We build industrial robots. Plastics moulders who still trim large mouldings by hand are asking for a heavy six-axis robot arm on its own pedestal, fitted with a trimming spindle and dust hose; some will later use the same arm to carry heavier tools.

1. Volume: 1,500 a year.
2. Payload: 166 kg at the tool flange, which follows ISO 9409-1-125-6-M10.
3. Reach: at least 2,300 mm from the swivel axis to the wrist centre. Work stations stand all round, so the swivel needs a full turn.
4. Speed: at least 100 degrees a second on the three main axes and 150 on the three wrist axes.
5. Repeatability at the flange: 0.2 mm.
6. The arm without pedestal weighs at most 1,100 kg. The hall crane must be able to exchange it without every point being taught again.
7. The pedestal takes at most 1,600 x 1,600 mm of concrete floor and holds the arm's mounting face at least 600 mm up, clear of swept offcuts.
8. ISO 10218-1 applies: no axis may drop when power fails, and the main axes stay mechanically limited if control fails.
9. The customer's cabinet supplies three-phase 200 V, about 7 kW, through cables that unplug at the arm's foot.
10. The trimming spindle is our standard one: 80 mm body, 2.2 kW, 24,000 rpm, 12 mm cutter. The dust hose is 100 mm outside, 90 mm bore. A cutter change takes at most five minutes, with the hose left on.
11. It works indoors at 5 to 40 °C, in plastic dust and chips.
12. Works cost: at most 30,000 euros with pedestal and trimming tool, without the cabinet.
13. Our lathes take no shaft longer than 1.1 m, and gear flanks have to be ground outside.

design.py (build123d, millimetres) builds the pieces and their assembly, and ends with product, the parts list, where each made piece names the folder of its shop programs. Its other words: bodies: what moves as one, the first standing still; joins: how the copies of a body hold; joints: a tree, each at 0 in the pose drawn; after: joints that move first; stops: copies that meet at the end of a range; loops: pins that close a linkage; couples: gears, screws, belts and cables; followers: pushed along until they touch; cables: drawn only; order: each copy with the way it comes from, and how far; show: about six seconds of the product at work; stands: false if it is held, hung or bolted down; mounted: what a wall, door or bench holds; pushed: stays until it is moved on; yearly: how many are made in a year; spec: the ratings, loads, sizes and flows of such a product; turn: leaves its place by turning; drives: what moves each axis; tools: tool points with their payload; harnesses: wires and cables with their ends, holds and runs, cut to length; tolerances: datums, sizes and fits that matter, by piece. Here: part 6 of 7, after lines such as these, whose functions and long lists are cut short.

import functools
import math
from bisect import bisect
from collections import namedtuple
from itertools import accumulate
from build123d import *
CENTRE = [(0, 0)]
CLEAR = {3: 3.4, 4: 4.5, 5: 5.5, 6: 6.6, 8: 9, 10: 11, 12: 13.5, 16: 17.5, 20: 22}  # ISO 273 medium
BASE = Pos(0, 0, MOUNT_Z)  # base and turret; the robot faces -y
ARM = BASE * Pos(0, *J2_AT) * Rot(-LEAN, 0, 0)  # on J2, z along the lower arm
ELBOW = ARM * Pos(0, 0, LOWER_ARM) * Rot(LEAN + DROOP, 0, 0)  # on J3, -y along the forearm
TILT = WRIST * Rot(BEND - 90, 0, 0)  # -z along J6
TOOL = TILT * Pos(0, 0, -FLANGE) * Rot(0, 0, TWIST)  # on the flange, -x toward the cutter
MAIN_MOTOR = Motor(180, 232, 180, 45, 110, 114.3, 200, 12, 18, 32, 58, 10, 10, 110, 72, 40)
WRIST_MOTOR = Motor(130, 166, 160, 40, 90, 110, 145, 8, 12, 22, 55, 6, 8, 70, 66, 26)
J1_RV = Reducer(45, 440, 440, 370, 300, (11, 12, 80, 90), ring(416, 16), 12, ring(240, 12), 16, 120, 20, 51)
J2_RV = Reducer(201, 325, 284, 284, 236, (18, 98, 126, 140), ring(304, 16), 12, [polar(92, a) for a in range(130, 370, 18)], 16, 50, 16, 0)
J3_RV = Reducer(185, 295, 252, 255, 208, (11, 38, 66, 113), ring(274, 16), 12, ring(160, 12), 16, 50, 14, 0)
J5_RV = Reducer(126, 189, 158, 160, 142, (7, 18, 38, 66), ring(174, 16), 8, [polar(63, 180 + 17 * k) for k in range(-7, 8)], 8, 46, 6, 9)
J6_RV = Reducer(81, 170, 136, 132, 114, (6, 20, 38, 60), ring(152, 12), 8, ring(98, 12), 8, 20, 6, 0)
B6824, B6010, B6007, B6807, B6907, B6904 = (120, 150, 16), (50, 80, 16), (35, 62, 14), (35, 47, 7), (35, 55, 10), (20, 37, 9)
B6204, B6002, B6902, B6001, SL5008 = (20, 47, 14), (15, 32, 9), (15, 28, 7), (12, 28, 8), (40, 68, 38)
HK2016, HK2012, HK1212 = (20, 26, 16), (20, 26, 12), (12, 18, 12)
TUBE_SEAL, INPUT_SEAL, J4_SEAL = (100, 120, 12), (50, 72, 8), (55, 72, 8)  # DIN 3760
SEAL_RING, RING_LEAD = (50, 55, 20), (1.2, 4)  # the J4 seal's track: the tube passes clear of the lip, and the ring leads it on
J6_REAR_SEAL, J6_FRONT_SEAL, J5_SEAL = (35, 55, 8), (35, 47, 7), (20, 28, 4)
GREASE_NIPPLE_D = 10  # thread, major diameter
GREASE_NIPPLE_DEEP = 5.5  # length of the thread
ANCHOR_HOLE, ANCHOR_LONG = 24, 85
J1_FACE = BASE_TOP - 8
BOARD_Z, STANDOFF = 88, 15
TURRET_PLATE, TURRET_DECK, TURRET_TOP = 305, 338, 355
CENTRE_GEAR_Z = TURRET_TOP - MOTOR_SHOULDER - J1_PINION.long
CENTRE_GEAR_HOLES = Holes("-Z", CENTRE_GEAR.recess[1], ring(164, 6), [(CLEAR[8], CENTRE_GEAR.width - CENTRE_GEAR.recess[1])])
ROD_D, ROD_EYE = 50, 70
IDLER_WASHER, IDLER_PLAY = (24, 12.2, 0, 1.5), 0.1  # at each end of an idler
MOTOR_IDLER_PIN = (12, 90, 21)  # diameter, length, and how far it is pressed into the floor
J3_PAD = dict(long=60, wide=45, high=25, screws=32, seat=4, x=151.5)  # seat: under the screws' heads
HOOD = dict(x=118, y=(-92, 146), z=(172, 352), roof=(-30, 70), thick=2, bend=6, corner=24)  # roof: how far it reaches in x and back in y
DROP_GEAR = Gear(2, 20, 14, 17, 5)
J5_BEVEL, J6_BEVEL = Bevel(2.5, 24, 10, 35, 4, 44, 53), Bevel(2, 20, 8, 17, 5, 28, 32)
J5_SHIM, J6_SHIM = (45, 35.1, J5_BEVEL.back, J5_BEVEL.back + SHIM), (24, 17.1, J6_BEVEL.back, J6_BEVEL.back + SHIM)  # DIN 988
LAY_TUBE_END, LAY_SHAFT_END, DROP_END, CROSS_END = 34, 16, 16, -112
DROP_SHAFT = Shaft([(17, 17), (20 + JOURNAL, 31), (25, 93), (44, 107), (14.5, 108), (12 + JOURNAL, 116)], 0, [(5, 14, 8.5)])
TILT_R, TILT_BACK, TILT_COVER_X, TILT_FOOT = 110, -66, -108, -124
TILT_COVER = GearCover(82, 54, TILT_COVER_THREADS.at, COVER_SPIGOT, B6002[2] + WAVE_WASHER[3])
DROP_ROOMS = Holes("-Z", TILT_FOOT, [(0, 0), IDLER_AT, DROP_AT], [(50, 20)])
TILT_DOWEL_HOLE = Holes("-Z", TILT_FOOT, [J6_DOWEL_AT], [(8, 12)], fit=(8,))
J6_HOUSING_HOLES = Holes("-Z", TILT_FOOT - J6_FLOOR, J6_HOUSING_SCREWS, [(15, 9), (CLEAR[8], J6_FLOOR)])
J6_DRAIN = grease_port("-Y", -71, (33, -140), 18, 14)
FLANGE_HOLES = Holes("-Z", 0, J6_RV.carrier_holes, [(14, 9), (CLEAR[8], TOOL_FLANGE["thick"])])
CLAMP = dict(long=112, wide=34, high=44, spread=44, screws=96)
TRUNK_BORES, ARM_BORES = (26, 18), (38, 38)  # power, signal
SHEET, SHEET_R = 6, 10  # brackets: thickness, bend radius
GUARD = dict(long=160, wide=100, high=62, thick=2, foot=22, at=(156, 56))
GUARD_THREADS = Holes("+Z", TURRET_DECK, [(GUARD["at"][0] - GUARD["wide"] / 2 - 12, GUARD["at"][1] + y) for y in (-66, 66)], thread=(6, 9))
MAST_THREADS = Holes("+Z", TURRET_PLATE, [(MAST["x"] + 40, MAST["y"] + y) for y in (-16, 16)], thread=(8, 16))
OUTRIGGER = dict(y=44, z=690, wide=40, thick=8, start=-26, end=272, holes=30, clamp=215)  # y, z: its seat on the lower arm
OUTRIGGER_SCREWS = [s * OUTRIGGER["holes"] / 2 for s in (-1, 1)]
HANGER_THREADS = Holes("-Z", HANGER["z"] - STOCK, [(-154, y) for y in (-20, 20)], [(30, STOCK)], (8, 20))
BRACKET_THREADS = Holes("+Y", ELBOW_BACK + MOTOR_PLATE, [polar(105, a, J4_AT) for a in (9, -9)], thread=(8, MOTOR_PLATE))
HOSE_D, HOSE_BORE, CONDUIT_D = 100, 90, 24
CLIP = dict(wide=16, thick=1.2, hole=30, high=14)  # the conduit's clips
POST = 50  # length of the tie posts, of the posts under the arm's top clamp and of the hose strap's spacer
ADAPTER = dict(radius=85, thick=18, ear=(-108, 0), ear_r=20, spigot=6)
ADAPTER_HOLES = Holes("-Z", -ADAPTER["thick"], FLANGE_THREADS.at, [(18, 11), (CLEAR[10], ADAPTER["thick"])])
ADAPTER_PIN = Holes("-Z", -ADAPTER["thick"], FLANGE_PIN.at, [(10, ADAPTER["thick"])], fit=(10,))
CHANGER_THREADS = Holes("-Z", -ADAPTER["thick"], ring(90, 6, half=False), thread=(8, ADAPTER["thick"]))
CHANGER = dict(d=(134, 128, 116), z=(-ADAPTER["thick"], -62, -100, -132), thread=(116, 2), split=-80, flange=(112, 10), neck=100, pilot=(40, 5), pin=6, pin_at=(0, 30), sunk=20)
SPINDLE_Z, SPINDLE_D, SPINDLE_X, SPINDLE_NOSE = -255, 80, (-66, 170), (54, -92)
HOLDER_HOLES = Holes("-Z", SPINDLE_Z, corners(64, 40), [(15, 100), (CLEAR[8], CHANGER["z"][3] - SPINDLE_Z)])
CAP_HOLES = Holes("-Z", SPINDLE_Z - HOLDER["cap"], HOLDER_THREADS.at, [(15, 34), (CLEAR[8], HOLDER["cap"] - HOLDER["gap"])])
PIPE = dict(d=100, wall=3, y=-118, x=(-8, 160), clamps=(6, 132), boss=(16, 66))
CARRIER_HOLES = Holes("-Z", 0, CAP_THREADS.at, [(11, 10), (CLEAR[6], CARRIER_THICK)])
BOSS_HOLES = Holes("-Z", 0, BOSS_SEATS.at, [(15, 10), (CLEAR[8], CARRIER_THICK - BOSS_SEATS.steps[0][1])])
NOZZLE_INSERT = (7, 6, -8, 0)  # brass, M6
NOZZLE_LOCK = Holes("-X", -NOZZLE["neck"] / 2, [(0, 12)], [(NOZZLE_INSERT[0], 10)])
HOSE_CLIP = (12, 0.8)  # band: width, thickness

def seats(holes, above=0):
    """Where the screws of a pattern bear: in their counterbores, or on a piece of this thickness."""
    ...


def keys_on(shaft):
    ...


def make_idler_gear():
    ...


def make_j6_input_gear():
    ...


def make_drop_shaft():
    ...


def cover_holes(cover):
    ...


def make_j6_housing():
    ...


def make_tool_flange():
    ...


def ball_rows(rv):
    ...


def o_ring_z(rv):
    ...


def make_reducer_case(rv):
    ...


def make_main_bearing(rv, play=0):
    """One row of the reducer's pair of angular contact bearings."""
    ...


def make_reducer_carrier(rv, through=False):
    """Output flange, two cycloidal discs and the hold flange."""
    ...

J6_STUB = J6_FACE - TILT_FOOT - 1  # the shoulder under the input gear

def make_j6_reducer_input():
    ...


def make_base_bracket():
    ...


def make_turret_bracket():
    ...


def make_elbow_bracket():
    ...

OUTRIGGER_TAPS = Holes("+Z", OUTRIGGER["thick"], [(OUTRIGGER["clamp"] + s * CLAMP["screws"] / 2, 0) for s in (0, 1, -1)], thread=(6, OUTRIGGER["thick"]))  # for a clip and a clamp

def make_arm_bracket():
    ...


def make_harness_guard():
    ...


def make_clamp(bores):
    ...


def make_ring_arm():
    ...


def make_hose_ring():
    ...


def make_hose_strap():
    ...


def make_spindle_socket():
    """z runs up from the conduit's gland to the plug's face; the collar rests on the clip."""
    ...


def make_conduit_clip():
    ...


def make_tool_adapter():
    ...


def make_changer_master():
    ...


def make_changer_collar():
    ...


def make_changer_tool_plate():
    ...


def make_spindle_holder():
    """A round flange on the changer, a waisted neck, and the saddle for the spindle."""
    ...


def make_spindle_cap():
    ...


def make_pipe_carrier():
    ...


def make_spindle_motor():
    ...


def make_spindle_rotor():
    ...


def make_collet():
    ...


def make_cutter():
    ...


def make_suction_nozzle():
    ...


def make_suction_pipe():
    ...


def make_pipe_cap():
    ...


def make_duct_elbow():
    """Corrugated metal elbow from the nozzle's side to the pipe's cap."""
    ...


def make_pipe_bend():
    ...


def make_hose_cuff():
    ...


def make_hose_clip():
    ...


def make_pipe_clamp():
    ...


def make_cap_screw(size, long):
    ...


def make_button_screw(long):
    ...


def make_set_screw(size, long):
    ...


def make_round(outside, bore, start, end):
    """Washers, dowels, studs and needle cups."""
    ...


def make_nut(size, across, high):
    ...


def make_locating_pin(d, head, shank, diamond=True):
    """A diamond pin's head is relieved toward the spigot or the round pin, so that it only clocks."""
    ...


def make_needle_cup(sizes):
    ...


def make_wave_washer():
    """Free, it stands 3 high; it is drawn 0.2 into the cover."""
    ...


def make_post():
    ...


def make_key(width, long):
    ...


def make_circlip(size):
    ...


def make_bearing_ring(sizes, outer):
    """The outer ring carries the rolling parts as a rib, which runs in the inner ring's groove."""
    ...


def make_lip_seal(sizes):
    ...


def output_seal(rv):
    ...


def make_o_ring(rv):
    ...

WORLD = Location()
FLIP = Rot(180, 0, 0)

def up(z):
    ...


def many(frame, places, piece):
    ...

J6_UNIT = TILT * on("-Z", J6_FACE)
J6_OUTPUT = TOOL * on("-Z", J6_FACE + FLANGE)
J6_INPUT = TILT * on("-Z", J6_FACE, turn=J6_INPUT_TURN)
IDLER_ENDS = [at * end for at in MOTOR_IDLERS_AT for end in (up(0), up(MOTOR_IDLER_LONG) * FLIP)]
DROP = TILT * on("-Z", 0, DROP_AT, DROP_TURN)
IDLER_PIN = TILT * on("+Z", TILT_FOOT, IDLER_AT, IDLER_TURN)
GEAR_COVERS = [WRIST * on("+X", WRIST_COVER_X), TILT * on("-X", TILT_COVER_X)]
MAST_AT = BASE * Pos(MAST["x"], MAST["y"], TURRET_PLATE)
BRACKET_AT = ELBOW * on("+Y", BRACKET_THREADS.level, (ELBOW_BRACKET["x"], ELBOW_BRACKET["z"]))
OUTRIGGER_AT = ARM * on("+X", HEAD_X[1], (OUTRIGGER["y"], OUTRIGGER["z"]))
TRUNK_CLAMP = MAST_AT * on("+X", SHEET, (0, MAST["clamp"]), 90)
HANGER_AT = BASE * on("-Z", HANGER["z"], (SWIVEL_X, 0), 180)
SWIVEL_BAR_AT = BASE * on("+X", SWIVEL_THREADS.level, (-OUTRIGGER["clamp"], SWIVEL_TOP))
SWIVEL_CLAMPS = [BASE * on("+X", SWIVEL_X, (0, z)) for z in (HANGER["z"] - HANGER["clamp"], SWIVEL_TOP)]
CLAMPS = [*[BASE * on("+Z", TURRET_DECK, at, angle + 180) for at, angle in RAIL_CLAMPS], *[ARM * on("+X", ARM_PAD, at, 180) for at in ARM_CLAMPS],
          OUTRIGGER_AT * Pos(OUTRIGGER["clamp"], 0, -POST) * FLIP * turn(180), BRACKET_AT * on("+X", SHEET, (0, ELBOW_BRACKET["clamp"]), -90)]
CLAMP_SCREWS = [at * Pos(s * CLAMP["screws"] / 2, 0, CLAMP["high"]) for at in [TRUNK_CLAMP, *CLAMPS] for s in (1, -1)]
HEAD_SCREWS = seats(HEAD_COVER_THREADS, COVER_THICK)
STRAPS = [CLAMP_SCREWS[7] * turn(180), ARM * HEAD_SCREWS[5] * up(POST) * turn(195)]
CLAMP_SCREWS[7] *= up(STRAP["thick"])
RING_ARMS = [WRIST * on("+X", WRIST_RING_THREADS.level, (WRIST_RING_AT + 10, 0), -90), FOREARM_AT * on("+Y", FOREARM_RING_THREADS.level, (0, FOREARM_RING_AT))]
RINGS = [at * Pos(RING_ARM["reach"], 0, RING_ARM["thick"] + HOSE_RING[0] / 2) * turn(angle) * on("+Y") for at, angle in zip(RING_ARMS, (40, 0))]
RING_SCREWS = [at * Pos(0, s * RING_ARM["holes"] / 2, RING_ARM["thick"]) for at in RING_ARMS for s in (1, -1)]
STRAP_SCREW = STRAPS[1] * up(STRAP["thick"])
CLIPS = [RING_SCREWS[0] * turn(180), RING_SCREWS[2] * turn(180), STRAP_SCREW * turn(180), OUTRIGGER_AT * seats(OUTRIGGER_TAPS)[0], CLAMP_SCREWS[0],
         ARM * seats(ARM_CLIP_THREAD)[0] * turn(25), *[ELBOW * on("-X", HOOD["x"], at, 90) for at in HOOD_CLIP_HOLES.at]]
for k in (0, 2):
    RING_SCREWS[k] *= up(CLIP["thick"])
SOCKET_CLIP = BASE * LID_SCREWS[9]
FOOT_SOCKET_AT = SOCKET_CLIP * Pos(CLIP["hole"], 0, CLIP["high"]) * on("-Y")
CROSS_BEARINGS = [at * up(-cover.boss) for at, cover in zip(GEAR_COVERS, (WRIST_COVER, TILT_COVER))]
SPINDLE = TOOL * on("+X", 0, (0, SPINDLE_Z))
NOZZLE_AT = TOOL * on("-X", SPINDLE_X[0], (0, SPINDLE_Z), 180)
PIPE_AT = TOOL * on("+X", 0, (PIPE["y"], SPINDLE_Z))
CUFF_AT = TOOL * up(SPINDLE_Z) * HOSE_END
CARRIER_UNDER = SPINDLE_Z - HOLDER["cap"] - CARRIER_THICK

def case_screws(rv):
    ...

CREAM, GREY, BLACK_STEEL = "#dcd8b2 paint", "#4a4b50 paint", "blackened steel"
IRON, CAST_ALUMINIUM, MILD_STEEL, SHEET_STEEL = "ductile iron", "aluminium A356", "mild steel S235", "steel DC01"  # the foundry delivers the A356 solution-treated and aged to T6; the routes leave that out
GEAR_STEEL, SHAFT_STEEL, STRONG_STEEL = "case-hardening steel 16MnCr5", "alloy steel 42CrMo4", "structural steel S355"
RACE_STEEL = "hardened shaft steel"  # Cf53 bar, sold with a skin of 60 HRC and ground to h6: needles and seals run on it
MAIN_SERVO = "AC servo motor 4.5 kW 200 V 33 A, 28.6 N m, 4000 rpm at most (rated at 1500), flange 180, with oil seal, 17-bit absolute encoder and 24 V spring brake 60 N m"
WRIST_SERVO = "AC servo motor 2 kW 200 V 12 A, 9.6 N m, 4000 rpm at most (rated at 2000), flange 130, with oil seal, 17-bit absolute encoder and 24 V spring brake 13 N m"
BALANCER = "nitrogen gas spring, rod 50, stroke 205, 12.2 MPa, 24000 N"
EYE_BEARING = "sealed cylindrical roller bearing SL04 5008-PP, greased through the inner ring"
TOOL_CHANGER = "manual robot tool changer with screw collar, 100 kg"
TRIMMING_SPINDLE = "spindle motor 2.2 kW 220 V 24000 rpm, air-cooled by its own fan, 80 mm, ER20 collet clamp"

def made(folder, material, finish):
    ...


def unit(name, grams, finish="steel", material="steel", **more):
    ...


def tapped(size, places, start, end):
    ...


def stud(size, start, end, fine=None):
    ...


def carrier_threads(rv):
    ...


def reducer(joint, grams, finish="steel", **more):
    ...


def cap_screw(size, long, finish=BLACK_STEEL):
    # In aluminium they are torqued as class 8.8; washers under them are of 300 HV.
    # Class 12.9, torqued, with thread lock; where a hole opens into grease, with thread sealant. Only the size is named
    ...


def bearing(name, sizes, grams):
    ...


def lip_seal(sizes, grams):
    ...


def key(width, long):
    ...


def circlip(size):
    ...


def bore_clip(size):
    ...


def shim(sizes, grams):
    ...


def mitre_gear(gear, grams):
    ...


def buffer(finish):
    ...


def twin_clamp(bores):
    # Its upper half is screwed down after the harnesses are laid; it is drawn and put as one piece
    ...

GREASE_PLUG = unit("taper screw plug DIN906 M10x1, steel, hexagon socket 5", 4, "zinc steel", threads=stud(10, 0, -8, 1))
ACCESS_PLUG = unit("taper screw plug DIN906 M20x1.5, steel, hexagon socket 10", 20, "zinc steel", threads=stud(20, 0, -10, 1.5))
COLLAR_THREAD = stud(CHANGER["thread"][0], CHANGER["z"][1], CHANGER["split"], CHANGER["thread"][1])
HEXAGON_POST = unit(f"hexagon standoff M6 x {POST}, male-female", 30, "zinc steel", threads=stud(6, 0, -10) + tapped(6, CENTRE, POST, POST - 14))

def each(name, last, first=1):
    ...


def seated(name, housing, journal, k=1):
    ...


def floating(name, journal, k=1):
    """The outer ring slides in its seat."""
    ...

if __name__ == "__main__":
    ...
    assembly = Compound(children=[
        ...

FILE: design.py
        CROSS_BEARINGS[1] * up(B6002[2]) * make_wave_washer(),  # Cross shaft wave washer-1
        *many(GEAR_COVERS[1], seats(cover_holes(TILT_COVER)), make_cap_screw(5, 14)),  # Tilt cover screw
        DROP * up(DROP_END) * make_drop_shaft(),  # Drop shaft-1
        *many(DROP * up(DROP_END), keys_on(DROP_SHAFT), make_key(5, 14)),  # Drop shaft key
        DROP * up(DROP_END + DROP_SHAFT.steps[0][1]) * make_bearing_ring(B6204, True),  # Drop shaft upper bearing outer ring-1
        DROP * up(DROP_END + DROP_SHAFT.steps[0][1]) * make_bearing_ring(B6204, False),  # Drop shaft upper bearing inner ring-1
        DROP * up(-TILT_FOOT) * make_bearing_ring(B6001, True),  # Drop shaft bearing outer ring-1
        DROP * up(-TILT_FOOT) * make_bearing_ring(B6001, False),  # Drop shaft bearing inner ring-1
        IDLER_PIN * up(IDLER_WASHER[3] + IDLER_PLAY) * make_idler_gear(),  # Idler gear-1
        *many(WORLD, [IDLER_PIN * up(3), *[at * up(1) for at in IDLER_ENDS]], make_needle_cup(HK1212)),  # Idler needle bearing
        *many(WORLD, [IDLER_PIN, IDLER_PIN * up(DROP_ROOMS.steps[0][1]) * FLIP, *[at * up(-IDLER_PLAY) * FLIP for at in IDLER_ENDS]], make_round(*IDLER_WASHER)),  # Idler thrust washer
        IDLER_PIN * up(-10.5) * make_round(12, 0, 0, 40),  # Idler pin-1
        J6_UNIT * make_reducer_case(J6_RV),  # J6 reducer case-1
        J6_OUTPUT * make_reducer_carrier(J6_RV),  # J6 reducer carrier-1
        J6_INPUT * make_j6_reducer_input(),  # J6 reducer input gear-1
        *many(J6_UNIT, map(up, ball_rows(J6_RV)), make_main_bearing(J6_RV)),  # J6 main bearing
        J6_UNIT * up(-J6_RV.levels[0]) * FLIP * make_lip_seal(output_seal(J6_RV)),  # J6 output seal-1
        J6_UNIT * up(o_ring_z(J6_RV)) * make_o_ring(J6_RV),  # J6 O-ring-1
        J6_INPUT * up(J6_STUB) * FLIP * make_j6_input_gear(),  # J6 input gear-1
        J6_INPUT * up(J6_STUB - DROP_GEAR.width) * FLIP * make_circlip(17),  # J6 input circlip-1
        TILT * make_j6_housing(),  # J6 housing-1
        *many(TILT, seats(J6_DRAIN), make_set_screw(10, 8)),  # J6 drain plug
        *many(TILT, seats(TILT_DOWEL_HOLE, -10), make_round(8, 0, 0, 20)),  # J6 housing dowel
        *many(TILT, seats(J6_HOUSING_HOLES), make_cap_screw(8, 20)),  # J6 housing screw
        *many(J6_UNIT, case_screws(J6_RV), make_cap_screw(8, 30)),  # J6 case screw
        TOOL * make_tool_flange(),  # Tool flange-1
        *many(TOOL, seats(FLANGE_HOLES), make_cap_screw(8, 20)),  # Flange screw
        MAST_AT * make_turret_bracket(),  # Turret bracket-1
        *many(BASE, seats(MAST_THREADS, SHEET), make_cap_screw(8, 20)),  # Turret bracket screw
        BASE * Pos(*GUARD["at"], TURRET_DECK) * make_harness_guard(),  # Harness guard-1
        *many(BASE, seats(GUARD_THREADS, GUARD["thick"]), make_button_screw(8)),  # Guard screw
        *many(WORLD, [OUTRIGGER_AT, SWIVEL_BAR_AT], make_arm_bracket()),  # Arm bracket
        *many(WORLD, [at * Pos(y, 0, OUTRIGGER["thick"]) for at in (OUTRIGGER_AT, SWIVEL_BAR_AT) for y in OUTRIGGER_SCREWS], make_cap_screw(8, 20)),  # Arm bracket screw
        HANGER_AT * make_base_bracket(),  # Base bracket-1
        *many(BASE, seats(HANGER_THREADS, SHEET), make_cap_screw(8, 20)),  # Base bracket screw
        BRACKET_AT * make_elbow_bracket(),  # Elbow bracket-1
        *many(ELBOW, seats(BRACKET_THREADS, SHEET), make_cap_screw(8, 20)),  # Elbow bracket screw
        *many(WORLD, [TRUNK_CLAMP, *SWIVEL_CLAMPS], make_clamp(TRUNK_BORES)),  # Trunk clamp
        *many(WORLD, [at * Pos(s * CLAMP["screws"] / 2, 0, CLAMP["high"]) for at in SWIVEL_CLAMPS for s in (1, -1)], make_cap_screw(6, 50)),  # Swivel clamp screw
        *many(WORLD, CLAMPS, make_clamp(ARM_BORES)),  # Harness clamp
        *many(WORLD, CLAMP_SCREWS[2:10], make_cap_screw(6, 55)),  # Clamp screw
        *many(WORLD, [CLAMP_SCREWS[k] for k in (1, 10, 12, 13, 11)], make_cap_screw(6, 50)),  # Bracket clamp screw
        *many(WORLD, [*CLIPS, SOCKET_CLIP], make_conduit_clip()),  # Conduit clip
        FOOT_SOCKET_AT * make_spindle_socket(),  # Spindle socket-1
        *many(OUTRIGGER_AT, [Pos(*at) * FLIP for at in OUTRIGGER_TAPS.at[1:]], make_post()),  # Clamp post
        CLIPS[4] * up(CLIP["thick"]) * make_cap_screw(6, 55),  # Clip screw-1
        *many(WORLD, [CLIPS[5] * up(CLIP["thick"]), *[at * up(-HOOD["thick"]) * FLIP for at in CLIPS[6:]], CLIPS[3] * up(CLIP["thick"])], make_button_screw(12)),  # Short clip screw
        *many(WORLD, [at * up(CLIP["thick"]) for at in CLIPS[6:]], make_nut(6, 10, 5.2)),  # Clip nut
        ARM * HEAD_SCREWS[5] * make_round(18, CLEAR[6], 0, POST),  # Strap post-1
        *many(WORLD, STRAPS, make_hose_strap()),  # Hose strap
        STRAP_SCREW * up(CLIP["thick"]) * make_cap_screw(6, 65),  # Strap screw-1
        *many(WORLD, RING_ARMS, make_ring_arm()),  # Ring arm
        *many(WORLD, RINGS, make_hose_ring()),  # Hose ring
        *many(WORLD, RING_SCREWS, make_cap_screw(6, 16)),  # Ring arm screw
        TOOL * make_tool_adapter(),  # Tool adapter-1
        *many(TOOL, seats(ADAPTER_PIN, -26), make_locating_pin(10, 8, ADAPTER["thick"])),  # Adapter dowel
        *many(TOOL, seats(ADAPTER_HOLES), make_cap_screw(10, 20)),  # Adapter screw
        TOOL * make_changer_master(),  # Changer master plate-1
        TOOL * make_changer_collar(),  # Changer lock body-1
        TOOL * make_changer_tool_plate(),  # Changer tool plate-1
        *many(TOOL, seats(CHANGER_THREADS, CHANGER["sunk"]), make_cap_screw(8, 30)),  # Changer screw
        TOOL * make_spindle_holder(),  # Spindle holder-1
        *many(TOOL, seats(HOLDER_HOLES), make_cap_screw(8, 40)),  # Holder screw
        SPINDLE * make_spindle_motor(),  # Spindle motor-1
        SPINDLE * make_spindle_rotor(),  # Spindle rotor-1
        SPINDLE * make_collet(),  # Collet clamp-1
        SPINDLE * up(SPINDLE_NOSE[1] - 35) * make_cutter(),  # Cutter-1
        TOOL * make_spindle_cap(),  # Spindle cap-1
        TOOL * up(CARRIER_UNDER) * make_pipe_carrier(),  # Pipe carrier-1
        *many(TOOL, seats(CAP_HOLES), make_cap_screw(8, 40)),  # Spindle cap screw
        *many(TOOL * up(CARRIER_UNDER), seats(CARRIER_HOLES), make_cap_screw(6, 30)),  # Carrier screw
        NOZZLE_AT * make_suction_nozzle(),  # Suction nozzle-1
        *many(NOZZLE_AT, seats(NOZZLE_LOCK, -0.2), make_round(*NOZZLE_INSERT)),  # Nozzle insert
        *many(NOZZLE_AT, seats(NOZZLE_LOCK, 1), make_set_screw(6, 10)),  # Nozzle set screw
        PIPE_AT * make_suction_pipe(),  # Suction pipe-1
        PIPE_AT * up(PIPE["x"][0]) * make_pipe_cap(),  # Pipe cap-1
        TOOL * up(SPINDLE_Z) * make_duct_elbow(),  # Duct elbow-1
        TOOL * up(SPINDLE_Z) * make_pipe_bend(),  # Pipe bend-1
        CUFF_AT * make_hose_cuff(),  # Hose cuff-1
        CUFF_AT * up(HOSE_CLIP[0] + 2) * make_hose_clip(),  # Hose clip-1
        *many(TOOL, [Pos(x, PIPE["y"], SPINDLE_Z) for x in PIPE["clamps"]], make_pipe_clamp()),  # Pipe clamp
        *many(TOOL * up(CARRIER_UNDER), seats(BOSS_HOLES), make_cap_screw(8, 20)),  # Pipe clamp screw
    ])

product = {
    "name": "Six-axis industrial robot arm, 166 kg, on a pedestal, with trimming spindle",
    "yearly": 1500,
    "pieces": {
        "Floor plate": made("floor_plate", MILD_STEEL, GREY),
        "Column wall": made("column_wall", MILD_STEEL, GREY),
        "Top plate": made("top_plate", MILD_STEEL, GREY),
        "Seat plate": made("seat_plate", MILD_STEEL, GREY),
        "Anchor stud": {"bought": f"ROD M20x{ANCHOR_LONG}"},
        "Anchor washer": {"bought": "ISO7089 M20"},
        "Anchor nut": {"bought": "ISO4032 M20"},
        "Base": made("base", IRON, CREAM),
        "Foot round pin": unit("hardened locating pin 16 x 36, press shank s6", 55),
        "Foot diamond pin": unit("hardened diamond locating pin 16 x 36, press shank s6", 50),
        "J1 drain plug": ACCESS_PLUG,
        "Foot washer": {"bought": "ISO7089 M20"},
        "Foot screw": cap_screw(20, 60),
        "Eye bolt": unit("eye bolt DIN 580 M16", 280, BLACK_STEEL, threads=stud(16, 0, -27)),
        "Battery lid": made("battery_lid", MILD_STEEL, CREAM),
        "Connector panel": made("connector_panel", MILD_STEEL, CREAM),
        "Lid gasket": made("lid_gasket", "rubber NBR", "black rubber"),
        "Lid screw": {"bought": "ISO7380 M6x16", "finish": CREAM},
        "Battery board": made("battery_board", "FR4", "green plastic"),
        "Board standoff": unit(f"hexagon standoff M3 x {STANDOFF}", 2, "brass", material="brass", threads=tapped(3, CENTRE, 0, STANDOFF)),
        "Board screw": cap_screw(3, 8),
        "Base socket": unit("heavy-duty connector, bulkhead housing 24 B with crimp modules, 12 x 40 A, 24 x 16 A and earth, 400 V", 380, "grey paint", material="aluminium"),
        "Signal socket": unit("heavy-duty connector, screened bulkhead housing 24 B, 64 gold-plated crimp contacts 10 A for 0.14 to 0.37 mm2", 360, "grey paint", material="aluminium"),
        "Socket screw": cap_screw(4, 8),
        "Tie post": HEXAGON_POST,
        "Earth stud": unit("earth stud M6 with nut and captive toothed lock washer", 12, "brass", "brass", threads=stud(6, 0, -10)),
        "Stop block": made("stop_block", MILD_STEEL, BLACK_STEEL),
        "Stop block screw": cap_screw(16, 50),
        "J1 stop buffer": buffer("black rubber"),
        "Stop dog": made("stop_dog", STRONG_STEEL, BLACK_STEEL),
        "Dog sleeve": made("dog_sleeve", SHAFT_STEEL, BLACK_STEEL),
        "Dog washer": unit("large washer ISO 7093, 21 x 60 x 4, 300 HV", 78, "zinc steel"),
        "Dog screw": cap_screw(20, 60),
        "Cable tube": made("cable_tube", "steel C45", BLACK_STEEL),
        "Cable tube screw": cap_screw(6, 20),
        "Cable tube bush": made("cable_tube_bush", "acetal (POM)", "black plastic"),
        "J1 reducer case": reducer("J1", 36000, CREAM),
        "J1 reducer carrier": reducer("J1", 33000, threads=carrier_threads(J1_RV)),
        "J1 reducer input gear": reducer("J1", 4500, threads=tapped(8, CENTRE_GEAR_HOLES.at, J1_FACE - CENTRE_GEAR_Z, J1_FACE - CENTRE_GEAR_Z + 14)),
        "J1 main bearing": reducer("J1", 1400),
        "J1 output seal": reducer("J1", 40, "black rubber", material="rubber FKM"),
        "J1 O-ring": reducer("J1", 5, "black rubber", material="rubber NBR"),
        "J1 carrier screw": cap_screw(16, 55),
        "J1 case screw": cap_screw(12, 40),
        "Centre gear": made("centre_gear", GEAR_STEEL, "steel"),
        "Centre gear screw": cap_screw(8, 25),
        "Centre gear bearing outer ring": bearing("deep groove ball bearing 6824", B6824, 422),
        "Centre gear bearing inner ring": bearing("deep groove ball bearing 6824", B6824, 227),
        "Turret": made("turret", IRON, CREAM),
        "Cable tube seal": lip_seal(TUBE_SEAL, 90),
        "Main motor stator": unit(MAIN_SERVO, 14500, "black paint"),
        "Main motor rotor": unit(MAIN_SERVO, 6000, threads=tapped(MAIN_MOTOR.end_screw, CENTRE, MAIN_MOTOR.reach, MAIN_MOTOR.reach - 24)),
        "Main motor brake": unit(MAIN_SERVO, 2000),
        "Main motor encoder": unit(MAIN_SERVO, 500, "black paint", material="aluminium"),
        "Main motor screw": cap_screw(12, 35),
        "Wrist motor stator": unit(WRIST_SERVO, 6500, "black paint"),
        "Wrist motor rotor": unit(WRIST_SERVO, 2300, threads=tapped(WRIST_MOTOR.end_screw, CENTRE, WRIST_MOTOR.reach, WRIST_MOTOR.reach - 24)),
        "Wrist motor brake": unit(WRIST_SERVO, 900),
        "Wrist motor encoder": unit(WRIST_SERVO, 300, "black paint", material="aluminium"),
        "Wrist motor screw": cap_screw(8, 25),
        "J1 pinion": made("j1_pinion", GEAR_STEEL, "steel"),
        "J1 end plate": made("j1_end_plate", MILD_STEEL, BLACK_STEEL),
        "J1 pinion screw": cap_screw(10, 25),
        "J1 grease plug": GREASE_PLUG,
        "J2 reducer case": reducer("J2", 20000, CREAM),
        "J2 reducer carrier": reducer("J2", 33000, threads=carrier_threads(J2_RV)),
        "J2 reducer input gear": reducer("J2", 1000),
        "J2 main bearing": reducer("J2", 700),
        "J2 output seal": reducer("J2", 40, "black rubber", material="rubber FKM"),
        "J2 O-ring": reducer("J2", 5, "black rubber", material="rubber NBR"),
        "Shoulder bell": made("shoulder_bell", IRON, CREAM),
        "J2 case screw": cap_screw(12, 70),
        "Input seal": lip_seal(INPUT_SEAL, 35),
        "Input gear screw": cap_screw(10, 60),
        "J2 grease plug": GREASE_PLUG,
        "J2 stop buffer": buffer("black rubber"),
        "Lower arm": made("lower_arm", IRON, CREAM),
        "J2 carrier screw": cap_screw(16, 55),
        "Access plug": ACCESS_PLUG,
        "Shoulder cover": made("shoulder_cover", SHEET_STEEL, CREAM),
        "Shoulder cover screw": {"bought": "ISO7380 M6x12"},
        "Cover plug": unit("push-in blanking plug for a 20 hole", 1.3, "#dcd8b2 plastic", "PA6"),
        "Balancer barrel": unit(BALANCER, 12500, "dark grey paint"),
        "Balancer rod": unit(BALANCER, 4600, "chrome", threads=stud(36, ROD_EYE + 4, 40)),
        "Balancer eye": unit(BALANCER, 5000, "black paint", threads=tapped(36, CENTRE, ROD_EYE + 4, 40)),
        "Eye bearing outer ring": bearing(EYE_BEARING, SL5008, 350),
        "Eye bearing inner ring": bearing(EYE_BEARING, SL5008, 190),
        "Eye circlip": bore_clip(SL5008[1]),
        "Pin spacer": made("pin_spacer", "steel C45", BLACK_STEEL),
        "Balancer pin": made("balancer_pin", SHAFT_STEEL, "steel"),
        "Pin cap": made("pin_cap", MILD_STEEL, BLACK_STEEL),
        "Pin cap screw": cap_screw(5, 16, "zinc steel"),
        "Grease nipple": unit("grease nipple M10x1, DIN 71412 A, straight", 6.1, "zinc steel", "zinc steel", threads=stud(GREASE_NIPPLE_D, -GREASE_NIPPLE_DEEP, 0, 1)),
        "J3 reducer case": reducer("J3", 15000, CREAM),
        "J3 reducer carrier": reducer("J3", 23000, threads=carrier_threads(J3_RV)),
        "J3 reducer input gear": reducer("J3", 1000),
        "J3 main bearing": reducer("J3", 480),
        "J3 output seal": reducer("J3", 40, "black rubber", material="rubber FKM"),
        "J3 O-ring": reducer("J3", 5, "black rubber", material="rubber NBR"),
        "J3 case screw": cap_screw(12, 55),
        "J3 carrier screw": cap_screw(16, 55),
        "Elbow cover": made("elbow_cover", SHEET_STEEL, CREAM),
        "Elbow cover screw": {"bought": "ISO7380 M6x12"},
        "Elbow housing": made("elbow_housing", CAST_ALUMINIUM, CREAM),
        "J3 grease plug": GREASE_PLUG,
        "J3 stop buffer": unit("urethane bumper block {long} x {wide} x {high}, 95 Shore A, with a steel insert and two counterbored holes".format(**J3_PAD), 110, "#d8d2a8 plastic", "TPU"),
        "J3 buffer screw": cap_screw(6, 12),
        "Elbow hood": made("elbow_hood", SHEET_STEEL, "black paint"),
        "Hood screw": {"bought": "ISO7380 M6x12", "finish": BLACK_STEEL},
        "Motor plate": made("motor_plate", CAST_ALUMINIUM, "black paint"),
        "Motor plate screw": cap_screw(8, 30),
        "Motor plate dowel": {"bought": "ISO2338 8x20"},
        "Gearbox grease plug": GREASE_PLUG,
        "Wrist pinion": made("wrist_pinion", GEAR_STEEL, "steel"),
        "Wrist end plate": made("wrist_end_plate", MILD_STEEL, BLACK_STEEL),
        "Wrist pinion screw": cap_screw(8, 25),
        "J4 motor idler gear": made("j4_motor_idler", GEAR_STEEL, "steel"),
        "J6 motor idler gear": made("j6_motor_idler", GEAR_STEEL, "steel"),
        "Motor idler pin": unit("hardened and ground bearing pin {} h6 x {}".format(*MOTOR_IDLER_PIN), 80),
        "J4 drive tube": made("j4_drive_tube", SHAFT_STEEL, "steel"),
        "J4 seal track ring": bearing("hardened inner ring IR-EGS, ground free of lead for a shaft seal", SEAL_RING, 62),
        "J4 gear": made("j4_gear", GEAR_STEEL, "steel"),
        "J4 tube bearing outer ring": bearing("deep groove ball bearing 6010-2RS C4", B6010, 169),
        "J4 tube bearing inner ring": bearing("deep groove ball bearing 6010-2RS C4", B6010, 91),
        "J4 tube key": key(6, 16),
        "J4 tube circlip": circlip(50),
        "J4 bearing circlip": bore_clip(B6010[1]),
        "J4 tube seal": lip_seal(J4_SEAL, 33),
        "J6 drive tube": made("j6_drive_tube", SHAFT_STEEL, "steel"),
        "Steady bearing": bearing("drawn cup needle bearing HK2016-2RS, sealed and greased", HK2016, 18),
        "J5 shaft seal": lip_seal(J5_SEAL, 3),
        "J6 tube rear seal": lip_seal(J6_REAR_SEAL, 22),
        "J6 tube front seal": lip_seal(J6_FRONT_SEAL, 12),
        "J6 tube snap ring": bore_clip(B6807[1]),
        "J6 gear": made("j6_gear", GEAR_STEEL, "steel"),
        "J6 tube rear bearing outer ring": bearing("deep groove ball bearing 6007-2RS", B6007, 101),
        "J6 tube rear bearing inner ring": bearing("deep groove ball bearing 6007-2RS", B6007, 54),
        "J6 tube front bearing outer ring": bearing("deep groove ball bearing 6807-2RS", B6807, 20),
        "J6 tube front bearing inner ring": bearing("deep groove ball bearing 6807-2RS", B6807, 10),
        "J6 tube gear": made("j6_tube_gear", GEAR_STEEL, "steel"),
        "J6 tube key": key(4, 16),
        "J6 tube circlip": circlip(35),
        "J5 drive shaft": made("j5_drive_shaft", RACE_STEEL, "steel"),
        "J5 coupling": unit("rigid keyed shaft coupling 20 / 22", 440, BLACK_STEEL),
        "J5 shaft gear": made("j5_shaft_gear", GEAR_STEEL, "steel"),
        "J5 shaft bearing outer ring": bearing("deep groove ball bearing 6904", B6904, 25),
        "J5 shaft bearing inner ring": bearing("deep groove ball bearing 6904", B6904, 13),
        "J5 shaft key": key(6, 16),
        "J5 shaft circlip": circlip(20),
        "Forearm": made("forearm", CAST_ALUMINIUM, CREAM),
        "Forearm washer": {"bought": "ISO7089 M10"},
        "Forearm screw": cap_screw(10, 45),
        "Forearm seal": lip_seal(INPUT_SEAL, 35),
        "J4 reducer case": reducer("J4", 6000, CREAM),
        "J4 reducer carrier": reducer("J4", 6500),
        "J4 reducer input gear": reducer("J4", 850),
        "J4 main bearing": reducer("J4", 180),
        "J4 output seal": reducer("J4", 40, "black rubber", material="rubber FKM"),
        "J4 O-ring": reducer("J4", 5, "black rubber", material="rubber NBR"),
        "J4 carrier screw": cap_screw(12, 80),
        "J4 case screw": cap_screw(8, 40),
        "Wrist body": made("wrist_body", IRON, CREAM),
        "Wrist grease plug": GREASE_PLUG,
        "Pinion cartridge": made("pinion_cartridge", "steel C45", "steel"),
        "Cartridge retainer": made("cartridge_retainer", STRONG_STEEL, BLACK_STEEL),
        "Retainer screw": cap_screw(6, 16),
        "Lay tube": made("lay_tube", SHAFT_STEEL, "steel"),
        "Lay tube bearing outer ring": bearing("deep groove ball bearing 6907 C3", B6907, 48),
        "Lay tube bearing inner ring": bearing("deep groove ball bearing 6907 C3", B6907, 27),
        "J5 lay gear": made("j5_lay_gear", GEAR_STEEL, "steel"),
        "Lay tube key": key(4, 16),
        "Lay tube circlip": circlip(35),
        "J5 bevel gear": mitre_gear(J5_BEVEL, 200),
        "J5 shim": shim(J5_SHIM, 5),
        "Lay shaft": made("lay_shaft", RACE_STEEL, "steel"),
        "Lay shaft needle bearing": bearing("drawn cup needle bearing HK2012", HK2012, 14),
        "Lay shaft snap ring": bore_clip(B6902[1]),
        "Lay shaft bearing outer ring": bearing("deep groove ball bearing 6902 C3", B6902, 10),
        "Lay shaft bearing inner ring": bearing("deep groove ball bearing 6902 C3", B6902, 6),
        "J6 lay gear": made("j6_lay_gear", GEAR_STEEL, "steel"),
        "Lay shaft key": key(5, 14),
        "Lay shaft circlip": circlip(15),
        "J6 bevel gear": mitre_gear(J6_BEVEL, 75),
        "J6 shim": shim(J6_SHIM, 2),
        "Cross shaft": made("cross_shaft", SHAFT_STEEL, "steel"),
        "Cross shaft key": key(5, 14),
        "Cross shaft wave washer": unit("wave spring washer for a 32 bearing, 26.5 x 31.5 x 0.35, 3 high when free", 0.7, BLACK_STEEL, "spring steel", flexible=True),
        "Cross shaft bearing outer ring": {"bought": "BEARING 6002"},
        "Cross shaft bearing inner ring": {"bought": "BEARING 6002"},
        "Wrist cover": made("wrist_cover", "aluminium 6061-T6", CREAM),
        "Wrist cover screw": cap_screw(5, 14),
        "J5 reducer case": reducer("J5", 3000, CREAM),
        "J5 reducer carrier": reducer("J5", 6000, threads=carrier_threads(J5_RV)),
        "J5 reducer input gear": reducer("J5", 350),
        "J5 input key": key(4, 16),
        "J5 main bearing": reducer("J5", 60),
        "J5 output seal": reducer("J5", 40, "black rubber", material="rubber FKM"),
        "J5 O-ring": reducer("J5", 5, "black rubber", material="rubber NBR"),
        "J5 carrier pin": unit("hardened diamond locating pin 12 x 30, press shank s6", 23),
        "J5 carrier screw": cap_screw(8, 30),
        "J5 case screw": cap_screw(8, 25, CREAM),
        "Tilt housing": made("tilt_housing", IRON, CREAM),
        "Tilt grease plug": GREASE_PLUG,
        "Tilt cover": made("tilt_cover", "aluminium 6061-T6", CREAM),
        "Tilt cover screw": cap_screw(5, 14),
        "Drop shaft": made("drop_shaft", GEAR_STEEL, "steel"),
        "Drop shaft key": key(5, 14),
        "Drop shaft upper bearing outer ring": {"bought": "BEARING 6204"},
        "Drop shaft upper bearing inner ring": {"bought": "BEARING 6204"},
        "Drop shaft bearing outer ring": {"bought": "BEARING 6001"},
        "Drop shaft bearing inner ring": {"bought": "BEARING 6001"},
        "Idler gear": made("idler_gear", GEAR_STEEL, "steel"),
        "Idler needle bearing": bearing("drawn cup needle bearing HK1212", HK1212, 9),
        "Idler thrust washer": unit("bronze thrust washer 12 x 24 x 1.5", 4, "bronze", "phosphor bronze"),
        "Idler pin": unit("hardened and ground bearing pin 12 h6 x 40", 35),
        "J6 reducer case": reducer("J6", 2500, CREAM),
        "J6 reducer carrier": reducer("J6", 3600, threads=carrier_threads(J6_RV)),
        "J6 reducer input gear": reducer("J6", 200),
        "J6 main bearing": reducer("J6", 50),
        "J6 output seal": reducer("J6", 40, "black rubber", material="rubber FKM"),
        "J6 O-ring": reducer("J6", 5, "black rubber", material="rubber NBR"),
        "J6 input gear": made("j6_input_gear", GEAR_STEEL, "steel"),
        "J6 input circlip": circlip(17),
        "J6 housing": made("j6_housing", IRON, CREAM),
        "J6 drain plug": {**GREASE_PLUG, "finish": BLACK_STEEL},
        "J6 housing dowel": {"bought": "ISO2338 8x20"},
        "J6 housing screw": cap_screw(8, 20),
        "J6 case screw": cap_screw(8, 30),
        "Tool flange": made("tool_flange", "steel C45", BLACK_STEEL),
        "Flange screw": cap_screw(8, 20),
        "Turret bracket": made("turret_bracket", STRONG_STEEL, "black paint"),
        "Turret bracket screw": cap_screw(8, 20),
        "Harness guard": made("harness_guard", SHEET_STEEL, "#7d8088 paint"),
        "Guard screw": {"bought": "ISO7380 M6x8"},
        "Arm bracket": made("arm_bracket", STRONG_STEEL, CREAM),
        "Arm bracket screw": cap_screw(8, 20),
        "Base bracket": made("base_bracket", STRONG_STEEL, "black paint"),
        "Base bracket screw": cap_screw(8, 20),
        "Elbow bracket": made("elbow_bracket", STRONG_STEEL, "black paint"),
        "Elbow bracket screw": cap_screw(8, 20),
        "Trunk clamp": twin_clamp(TRUNK_BORES),
        "Swivel clamp screw": cap_screw(6, 50),
        "Harness clamp": twin_clamp(ARM_BORES),
        "Clamp screw": cap_screw(6, 55),
        "Bracket clamp screw": cap_screw(6, 50),
        "Conduit clip": unit("P-clip 25, stainless band 16 x 1.2", 16, "stainless steel", "stainless steel"),
        "Spindle socket": unit(f"sealed circular power socket, 3 x 16 A and earth, 400 V, with gland for a conduit of {CONDUIT_D} and cap", 80, "aluminium", material="aluminium"),
        "Clamp post": HEXAGON_POST,
        "Clip screw": cap_screw(6, 55),
        "Short clip screw": {"bought": "ISO7380 M6x12"},
        "Clip nut": {"bought": "ISO4032 M6"},
        "Strap post": unit(f"steel spacer 18 x 6.6 x {POST}", 86, "zinc steel"),
        "Hose strap": unit("hose clip 102 with fixing tab, black coated steel", 110, "black paint"),
        "Strap screw": cap_screw(6, 65),
        "Ring arm": made("ring_arm", "stainless steel 304", "stainless steel"),
        "Hose ring": made("hose_ring", "stainless steel 304", "stainless steel"),
        "Ring arm screw": cap_screw(6, 16),
        "Tool adapter": made("tool_adapter", "steel C45", BLACK_STEEL),
        "Adapter dowel": unit("hardened diamond locating pin 10 x 26, press shank s6", 15),
        "Adapter screw": cap_screw(10, 20),
        "Changer master plate": unit(TOOL_CHANGER, 2000, "aluminium", material="aluminium", threads=COLLAR_THREAD),
        "Changer lock body": unit(TOOL_CHANGER, 800, "black paint", threads=[{**COLLAR_THREAD[0], "male": False}]),
        "Changer tool plate": unit(TOOL_CHANGER, 1400, "aluminium", material="aluminium", threads=tapped(8, HOLDER_HOLES.at, CHANGER["z"][3], CHANGER["z"][3] + 20)),
        "Changer screw": cap_screw(8, 30),
        "Spindle holder": made("spindle_holder", "aluminium 6061-T6", "aluminium"),
        "Holder screw": cap_screw(8, 40),
        "Spindle motor": unit(TRIMMING_SPINDLE, 3900, "dark grey paint"),
        "Spindle rotor": unit(TRIMMING_SPINDLE, 1400),
        "Collet clamp": unit(TRIMMING_SPINDLE, 120, BLACK_STEEL),
        "Cutter": unit("solid carbide router bit 12 x 110, two flutes", 160, material="tungsten carbide"),
        "Spindle cap": made("spindle_cap", "aluminium 6061-T6", "aluminium"),
        "Pipe carrier": made("pipe_carrier", "aluminium 6061-T6", "white paint"),
        "Spindle cap screw": cap_screw(8, 40),
        "Carrier screw": cap_screw(6, 30),
        "Suction nozzle": made("suction_nozzle", "acetal (POM)", "black plastic"),
        "Nozzle insert": {"bought": "INSERT M6x8"},
        "Nozzle set screw": {"bought": "ISO4026 M6x10"},
        "Suction pipe": made("suction_pipe", "aluminium 6061-T6", "white paint"),
        "Pipe cap": made("pipe_cap", "aluminium 6061-T6", "black paint"),
        "Duct elbow": unit("corrugated stainless duct elbow DN 40", 220, "stainless steel", material="stainless steel"),
        "Pipe bend": unit(f"ribbed PVC duct bend 100, 90 degrees, with hose spigot {HOSE_BORE}", 510, "#c9c8bc plastic", material="PVC"),
        "Hose cuff": unit(f"soft screw-on cuff for a spiral hose of {HOSE_BORE} bore", 80, "#c9c8bc plastic", "TPE"),
        "Hose clip": unit("worm-drive hose clip DIN 3017, 80 to 100, band 12, stainless", 40, "stainless steel", "stainless steel"),
        "Pipe clamp": unit("pipe clip 100 with M8 boss, stainless", 160, "stainless steel", material="stainless steel", threads=tapped(8, CENTRE, -PIPE["boss"][1], 12 - PIPE["boss"][1])),
        "Pipe clamp screw": cap_screw(8, 20),
    },
    "bodies": {
        "base": ["Floor plate-1"],
        "turret": ["J1 stop buffer-3", "J1 reducer case-1", *each("J1 main bearing", 2), "J1 output seal-1", "J1 O-ring-1", *each("J1 case screw", 16), "Centre gear bearing outer ring-1",
            "Turret-1", "Cable tube seal-1", "Main motor stator-1", "Main motor stator-2", "Main motor brake-1", "Main motor brake-2", "Main motor encoder-1", "Main motor encoder-2",
            *each("Main motor screw", 4), *each("Main motor screw", 8, 5), *each("J1 grease plug", 2), "J2 reducer case-1", *each("J2 main bearing", 2), "J2 output seal-1",
            "J2 O-ring-1", "Shoulder bell-1", *each("J2 case screw", 16), "Input seal-1", *each("J2 grease plug", 2), "Eye bearing inner ring-1",
            "Balancer pin-1", "Pin spacer-1", "Grease nipple-1", "Pin cap-1", *each("Pin cap screw", 6), "Turret bracket-1", *each("Turret bracket screw", 2), "Harness guard-1", *each("Guard screw", 2),
            "Trunk clamp-1", *each("Harness clamp", 2), *each("Clamp screw", 4), "Bracket clamp screw-1", "Conduit clip-5", "Clip screw-1",
            "Arm bracket-2", *each("Arm bracket screw", 4, 3), "Trunk clamp-3", *each("Swivel clamp screw", 4, 3)],
        "stop dog": ["Stop dog-1"],
        "J1 input": ["J1 reducer input gear-1", "Centre gear-1", *each("Centre gear screw", 6), "Centre gear bearing inner ring-1"],

        "elbow": ["Main motor stator-3", "Main motor brake-3", "Main motor encoder-3", *each("Main motor screw", 12, 9), *each("Wrist motor stator", 3), *each("Wrist motor brake", 3),
            *each("Wrist motor encoder", 3), *each("Wrist motor screw", 12), "Input seal-2", "J3 reducer case-1", *each("J3 main bearing", 2), "J3 output seal-1", "J3 O-ring-1",
            *each("J3 case screw", 16), "Elbow housing-1", *each("J3 grease plug", 2), "J3 stop buffer-1", *each("J3 buffer screw", 2), "Motor plate-1", *each("Motor plate screw", 8),
            *each("Motor plate dowel", 2), *each("Gearbox grease plug", 2), "J4 tube bearing outer ring-1", "J6 tube rear bearing outer ring-1", "Forearm-1",
            *each("Forearm screw", 20), "Forearm seal-1", "J4 reducer carrier-1", *each("J4 carrier screw", 14), "Elbow bracket-1", *each("Elbow bracket screw", 2), "Harness clamp-6",
            *each("Bracket clamp screw", 4, 3), "Ring arm-2", "Hose ring-2", *each("Ring arm screw", 4, 3), "Conduit clip-2",
            "Elbow hood-1", *each("Hood screw", 3), *each("Conduit clip", 8, 7), *each("Short clip screw", 3, 2), *each("Clip nut", 2),
            *each("Forearm washer", 20), "J4 bearing circlip-1", "J4 tube seal-1", "J6 tube rear seal-1", *each("Motor idler pin", 2), *each("Idler thrust washer", 6, 3)],
        "J1 rotor": ["Main motor rotor-1", "J1 pinion-1", "J1 end plate-1", "J1 pinion screw-1"],
        "J2 rotor": ["Main motor rotor-2", "J2 reducer input gear-1", "Input gear screw-1"],
        "J3 rotor": ["Main motor rotor-3", "Input gear screw-2", "J3 reducer input gear-1"],
        "J4 rotor": ["Wrist motor rotor-1", "Wrist pinion-1", "Wrist end plate-1", "Wrist pinion screw-1"],
        "J5 shaft": ["Wrist motor rotor-2", "J5 drive shaft-1", "J5 coupling-1", "J5 shaft gear-1", "J5 shaft bearing inner ring-1", *each("J5 shaft key", 2), *each("J5 shaft circlip", 3)],
        "J6 rotor": ["Wrist motor rotor-3", "Wrist pinion-2", "Wrist end plate-2", "Wrist pinion screw-2"],
        "J4 idler": ["J4 motor idler gear-1", *each("Idler needle bearing", 3, 2)],
        "J6 idler": ["J6 motor idler gear-1", *each("Idler needle bearing", 5, 4)],
        "lower arm": ["J2 reducer carrier-1", "Lower arm-1", *each("J2 carrier screw", 14), *each("Access plug", 2), "Shoulder cover-1", *each("Shoulder cover screw", 4),
            "Eye bearing inner ring-2", "Balancer pin-2", "Pin cap-2", *each("Pin cap screw", 12, 7), "J3 reducer carrier-1", *each("J3 carrier screw", 12), "Elbow cover-1",
            *each("Elbow cover screw", 5), "Arm bracket-1", *each("Arm bracket screw", 2), *each("Harness clamp", 5, 3), *each("Clamp screw", 8, 5),
            "Bracket clamp screw-2", "Strap post-1", *each("Hose strap", 2), "Strap screw-1", *each("Conduit clip", 4, 3), *each("Clamp post", 2), "Bracket clamp screw-5", "Short clip screw-4",
            "Conduit clip-6", "Short clip screw-1", "J2 stop buffer-1", "Cover plug-1", "Pin spacer-2", "Grease nipple-2", "J3 stop buffer-2", *each("J3 buffer screw", 4, 3)],
        "balancer barrel": ["Balancer barrel-1", "Eye bearing outer ring-2", "Eye circlip-2"],
        "balancer rod": ["Balancer rod-1", "Balancer eye-1", "Eye bearing outer ring-1", "Eye circlip-1"],
        "J4 tube": ["J4 drive tube-1", "J4 seal track ring-1", "J4 gear-1", "J4 tube bearing inner ring-1", *each("J4 tube key", 2), "J4 tube circlip-1", "J6 tube front bearing outer ring-1",
            "J4 reducer input gear-1", "J6 tube snap ring-1", "J6 tube front seal-1"],
        "J6 tube": ["J6 drive tube-1", "J6 gear-1", "J6 tube rear bearing inner ring-1", "J6 tube front bearing inner ring-1", "J6 tube gear-1", *each("J6 tube key", 2),
            *each("J6 tube circlip", 2), *each("Steady bearing", 2), *each("J5 shaft seal", 2)],
        "wrist": ["J5 shaft bearing outer ring-1", "J4 reducer case-1", *each("J4 main bearing", 2), "J4 output seal-1", "J4 O-ring-1", *each("J4 case screw", 16), "Wrist body-1",
            *each("Wrist grease plug", 3), "Pinion cartridge-1", "Cartridge retainer-1", *each("Lay tube bearing outer ring", 2), "Cross shaft bearing outer ring-1", "Wrist cover-1",
            *each("Wrist cover screw", 6), "J5 reducer carrier-1", "J5 carrier pin-1", *each("J5 carrier screw", 15),
                  "Ring arm-1", "Hose ring-1", *each("Ring arm screw", 2), "Conduit clip-1", *each("Retainer screw", 2)],
        "lay tube": ["Lay tube-1", *each("Lay tube bearing inner ring", 2), "J5 lay gear-1", *each("Lay tube key", 2), "Lay tube circlip-1", "J5 bevel gear-1",
            "J5 shim-1", "Lay shaft needle bearing-1", "Lay shaft bearing outer ring-1", "Lay shaft snap ring-1"],
        "J5 input": ["J5 bevel gear-2", "J5 shim-2", "J5 input key-1", "J5 reducer input gear-1"],
        "lay shaft": ["Lay shaft-1", "Lay shaft bearing inner ring-1", "J6 shim-1", "J6 lay gear-1", *each("Lay shaft key", 2), "Lay shaft circlip-1", "J6 bevel gear-1"],
        "cross shaft": ["J6 bevel gear-2", "J6 bevel gear-3", *each("J6 shim", 3, 2), "Cross shaft-1", *each("Cross shaft key", 2), *each("Cross shaft bearing inner ring", 2)],
        "drop shaft": ["J6 bevel gear-4", "Drop shaft-1", "Drop shaft key-1", "J6 shim-4", "Drop shaft upper bearing inner ring-1", "Drop shaft bearing inner ring-1"],
        "tilt housing": ["Cross shaft bearing outer ring-2", "J5 reducer case-1", *each("J5 main bearing", 2), "J5 output seal-1", "J5 O-ring-1", *each("J5 case screw", 16), "Tilt housing-1",
            *each("Tilt grease plug", 2), "Tilt cover-1", *each("Tilt cover screw", 4), "Drop shaft upper bearing outer ring-1", "Drop shaft bearing outer ring-1", "Idler pin-1", "J6 reducer case-1",
            *each("J6 main bearing", 2), "J6 output seal-1", "J6 O-ring-1", "J6 housing-1", "J6 housing dowel-1", *each("J6 housing screw", 8), *each("J6 case screw", 12),
            "Cross shaft wave washer-1", *each("Idler thrust washer", 2), "J6 drain plug-1"],
        "idler": ["Idler gear-1", "Idler needle bearing-1"],
        "flange": ["J6 reducer carrier-1", "Tool flange-1", *each("Flange screw", 12), "Tool adapter-1", "Adapter dowel-1", *each("Adapter screw", 6), "Changer master plate-1",
            "Changer lock body-1", "Changer tool plate-1", *each("Changer screw", 6), "Spindle holder-1", *each("Holder screw", 4), "Spindle motor-1", "Spindle cap-1",
            "Pipe carrier-1", *each("Spindle cap screw", 4), *each("Carrier screw", 4), "Suction nozzle-1", "Nozzle insert-1", "Nozzle set screw-1", "Suction pipe-1", "Pipe cap-1", "Duct elbow-1", "Pipe bend-1",
            *each("Pipe clamp", 2), *each("Pipe clamp screw", 2), "Hose cuff-1", "Hose clip-1"],
        "J6 input": ["J6 reducer input gear-1", "J6 input gear-1", "J6 input circlip-1"],
        "spindle": ["Spindle rotor-1", "Collet clamp-1", "Cutter-1"],
    },
    # Not listed: liquid gasket on the flanges of the grease rooms, and retaining compound under keyed gears and lip seals
    # Dowels are m6 and are drawn at their nominal size
    "joins": [
        *[[wall, plate, "weld"] for wall in each("Column wall", 4) for plate in ("Floor plate-1", "Top plate-1")],  # MAG fillets
        *[[f"Column wall-{k}", f"Column wall-{k % 4 + 1}", "weld"] for k in range(1, 5)],
        ["Seat plate-1", "Top plate-1", "weld"],
        floating("Centre gear bearing", "J1 reducer input gear-1"),
        ["Eye bearing outer ring-1", "Balancer eye-1", "press"],
        ["Eye bearing outer ring-2", "Balancer barrel-1", "press"],
        *seated("J4 tube bearing", "Elbow housing-1", "J4 drive tube-1"),
        floating("J6 tube rear bearing", "J6 drive tube-1"),
        floating("J6 tube front bearing", "J6 drive tube-1"),
        floating("J5 shaft bearing", "J5 drive shaft-1"),
        *[join for k in (1, 2) for join in seated("Lay tube bearing", "Pinion cartridge-1", "Lay tube-1", k)],
        *seated("Lay shaft bearing", "Lay tube-1", "Lay shaft-1"),
        *[floating("Cross shaft bearing", "Cross shaft-1", k) for k in (1, 2)],
        floating("Drop shaft upper bearing", "Drop shaft-1"),
        floating("Drop shaft bearing", "Drop shaft-1"),
        *[[*pair, "press"] for pair in (
            ("Cable tube seal-1", "Turret-1"), ("Input seal-1", "Shoulder bell-1"), ("Input seal-2", "Elbow housing-1"), ("Forearm seal-1", "Forearm-1"),
            ("Motor plate dowel-1", "Elbow housing-1"), ("Motor plate dowel-2", "Elbow housing-1"), ("J6 housing dowel-1", "Tilt housing-1"), ("Adapter dowel-1", "Tool adapter-1"),
            ("Balancer pin-1", "Turret-1"), ("Balancer pin-2", "Lower arm-1"), ("Idler pin-1", "Tilt housing-1"), ("Idler needle bearing-1", "Idler gear-1"), ("J5 bevel gear-1", "Lay tube-1"), ("J5 bevel gear-2", "J5 reducer input gear-1"),
            ("J6 bevel gear-1", "Lay shaft-1"), ("J6 bevel gear-2", "Cross shaft-1"), ("J6 bevel gear-3", "Cross shaft-1"), ("J6 bevel gear-4", "Drop shaft-1"),
            ("J6 lay gear-1", "Lay shaft-1"), ("J6 input gear-1", "J6 reducer input gear-1"), ("Lay shaft needle bearing-1", "Lay tube-1"),
            ("J4 seal track ring-1", "J4 drive tube-1"), ("J4 tube seal-1", "Elbow housing-1"), ("J6 tube rear seal-1", "Motor plate-1"), ("J6 tube front seal-1", "J4 reducer input gear-1"),
            ("Foot round pin-1", "Seat plate-1"), ("Foot diamond pin-1", "Seat plate-1"), ("Cable tube bush-1", "Cable tube-1"), ("Cable tube bush-2", "Cable tube-1"))],
        *[[copy, "J6 drive tube-1", "press"] for copy in each("Steady bearing", 2) + each("J5 shaft seal", 2)],
        ["J5 carrier pin-1", "Wrist body-1", "press"],
        *[[pin, "Elbow housing-1", "press"] for pin in each("Motor idler pin", 2)],
        *[[f"Idler needle bearing-{k}", f"{joint} motor idler gear-1", "press"] for k, joint in enumerate(("J4", "J4", "J6", "J6"), 2)],
        ["Cover plug-1", "Shoulder cover-1", "snap"],
        ["Collet clamp-1", "Cutter-1", "clamp"],
        ["Spindle holder-1", "Spindle motor-1", "clamp"],
        ["Conduit clip-9", "Spindle socket-1", "clamp"],
        *[[f"Hose ring-{k}", f"Ring arm-{k}", "weld"] for k in (1, 2)],  # TIG
        *[[clamp, "Suction pipe-1", "clamp"] for clamp in each("Pipe clamp", 2)],
        ["Pipe cap-1", "Suction pipe-1", "glue"], ["Pipe bend-1", "Suction pipe-1", "glue"], ["Duct elbow-1", "Suction nozzle-1", "press"],
        ["Hose clip-1", "Hose cuff-1", "clamp"], ["Hose cuff-1", "Pipe bend-1", "press"],
    ],
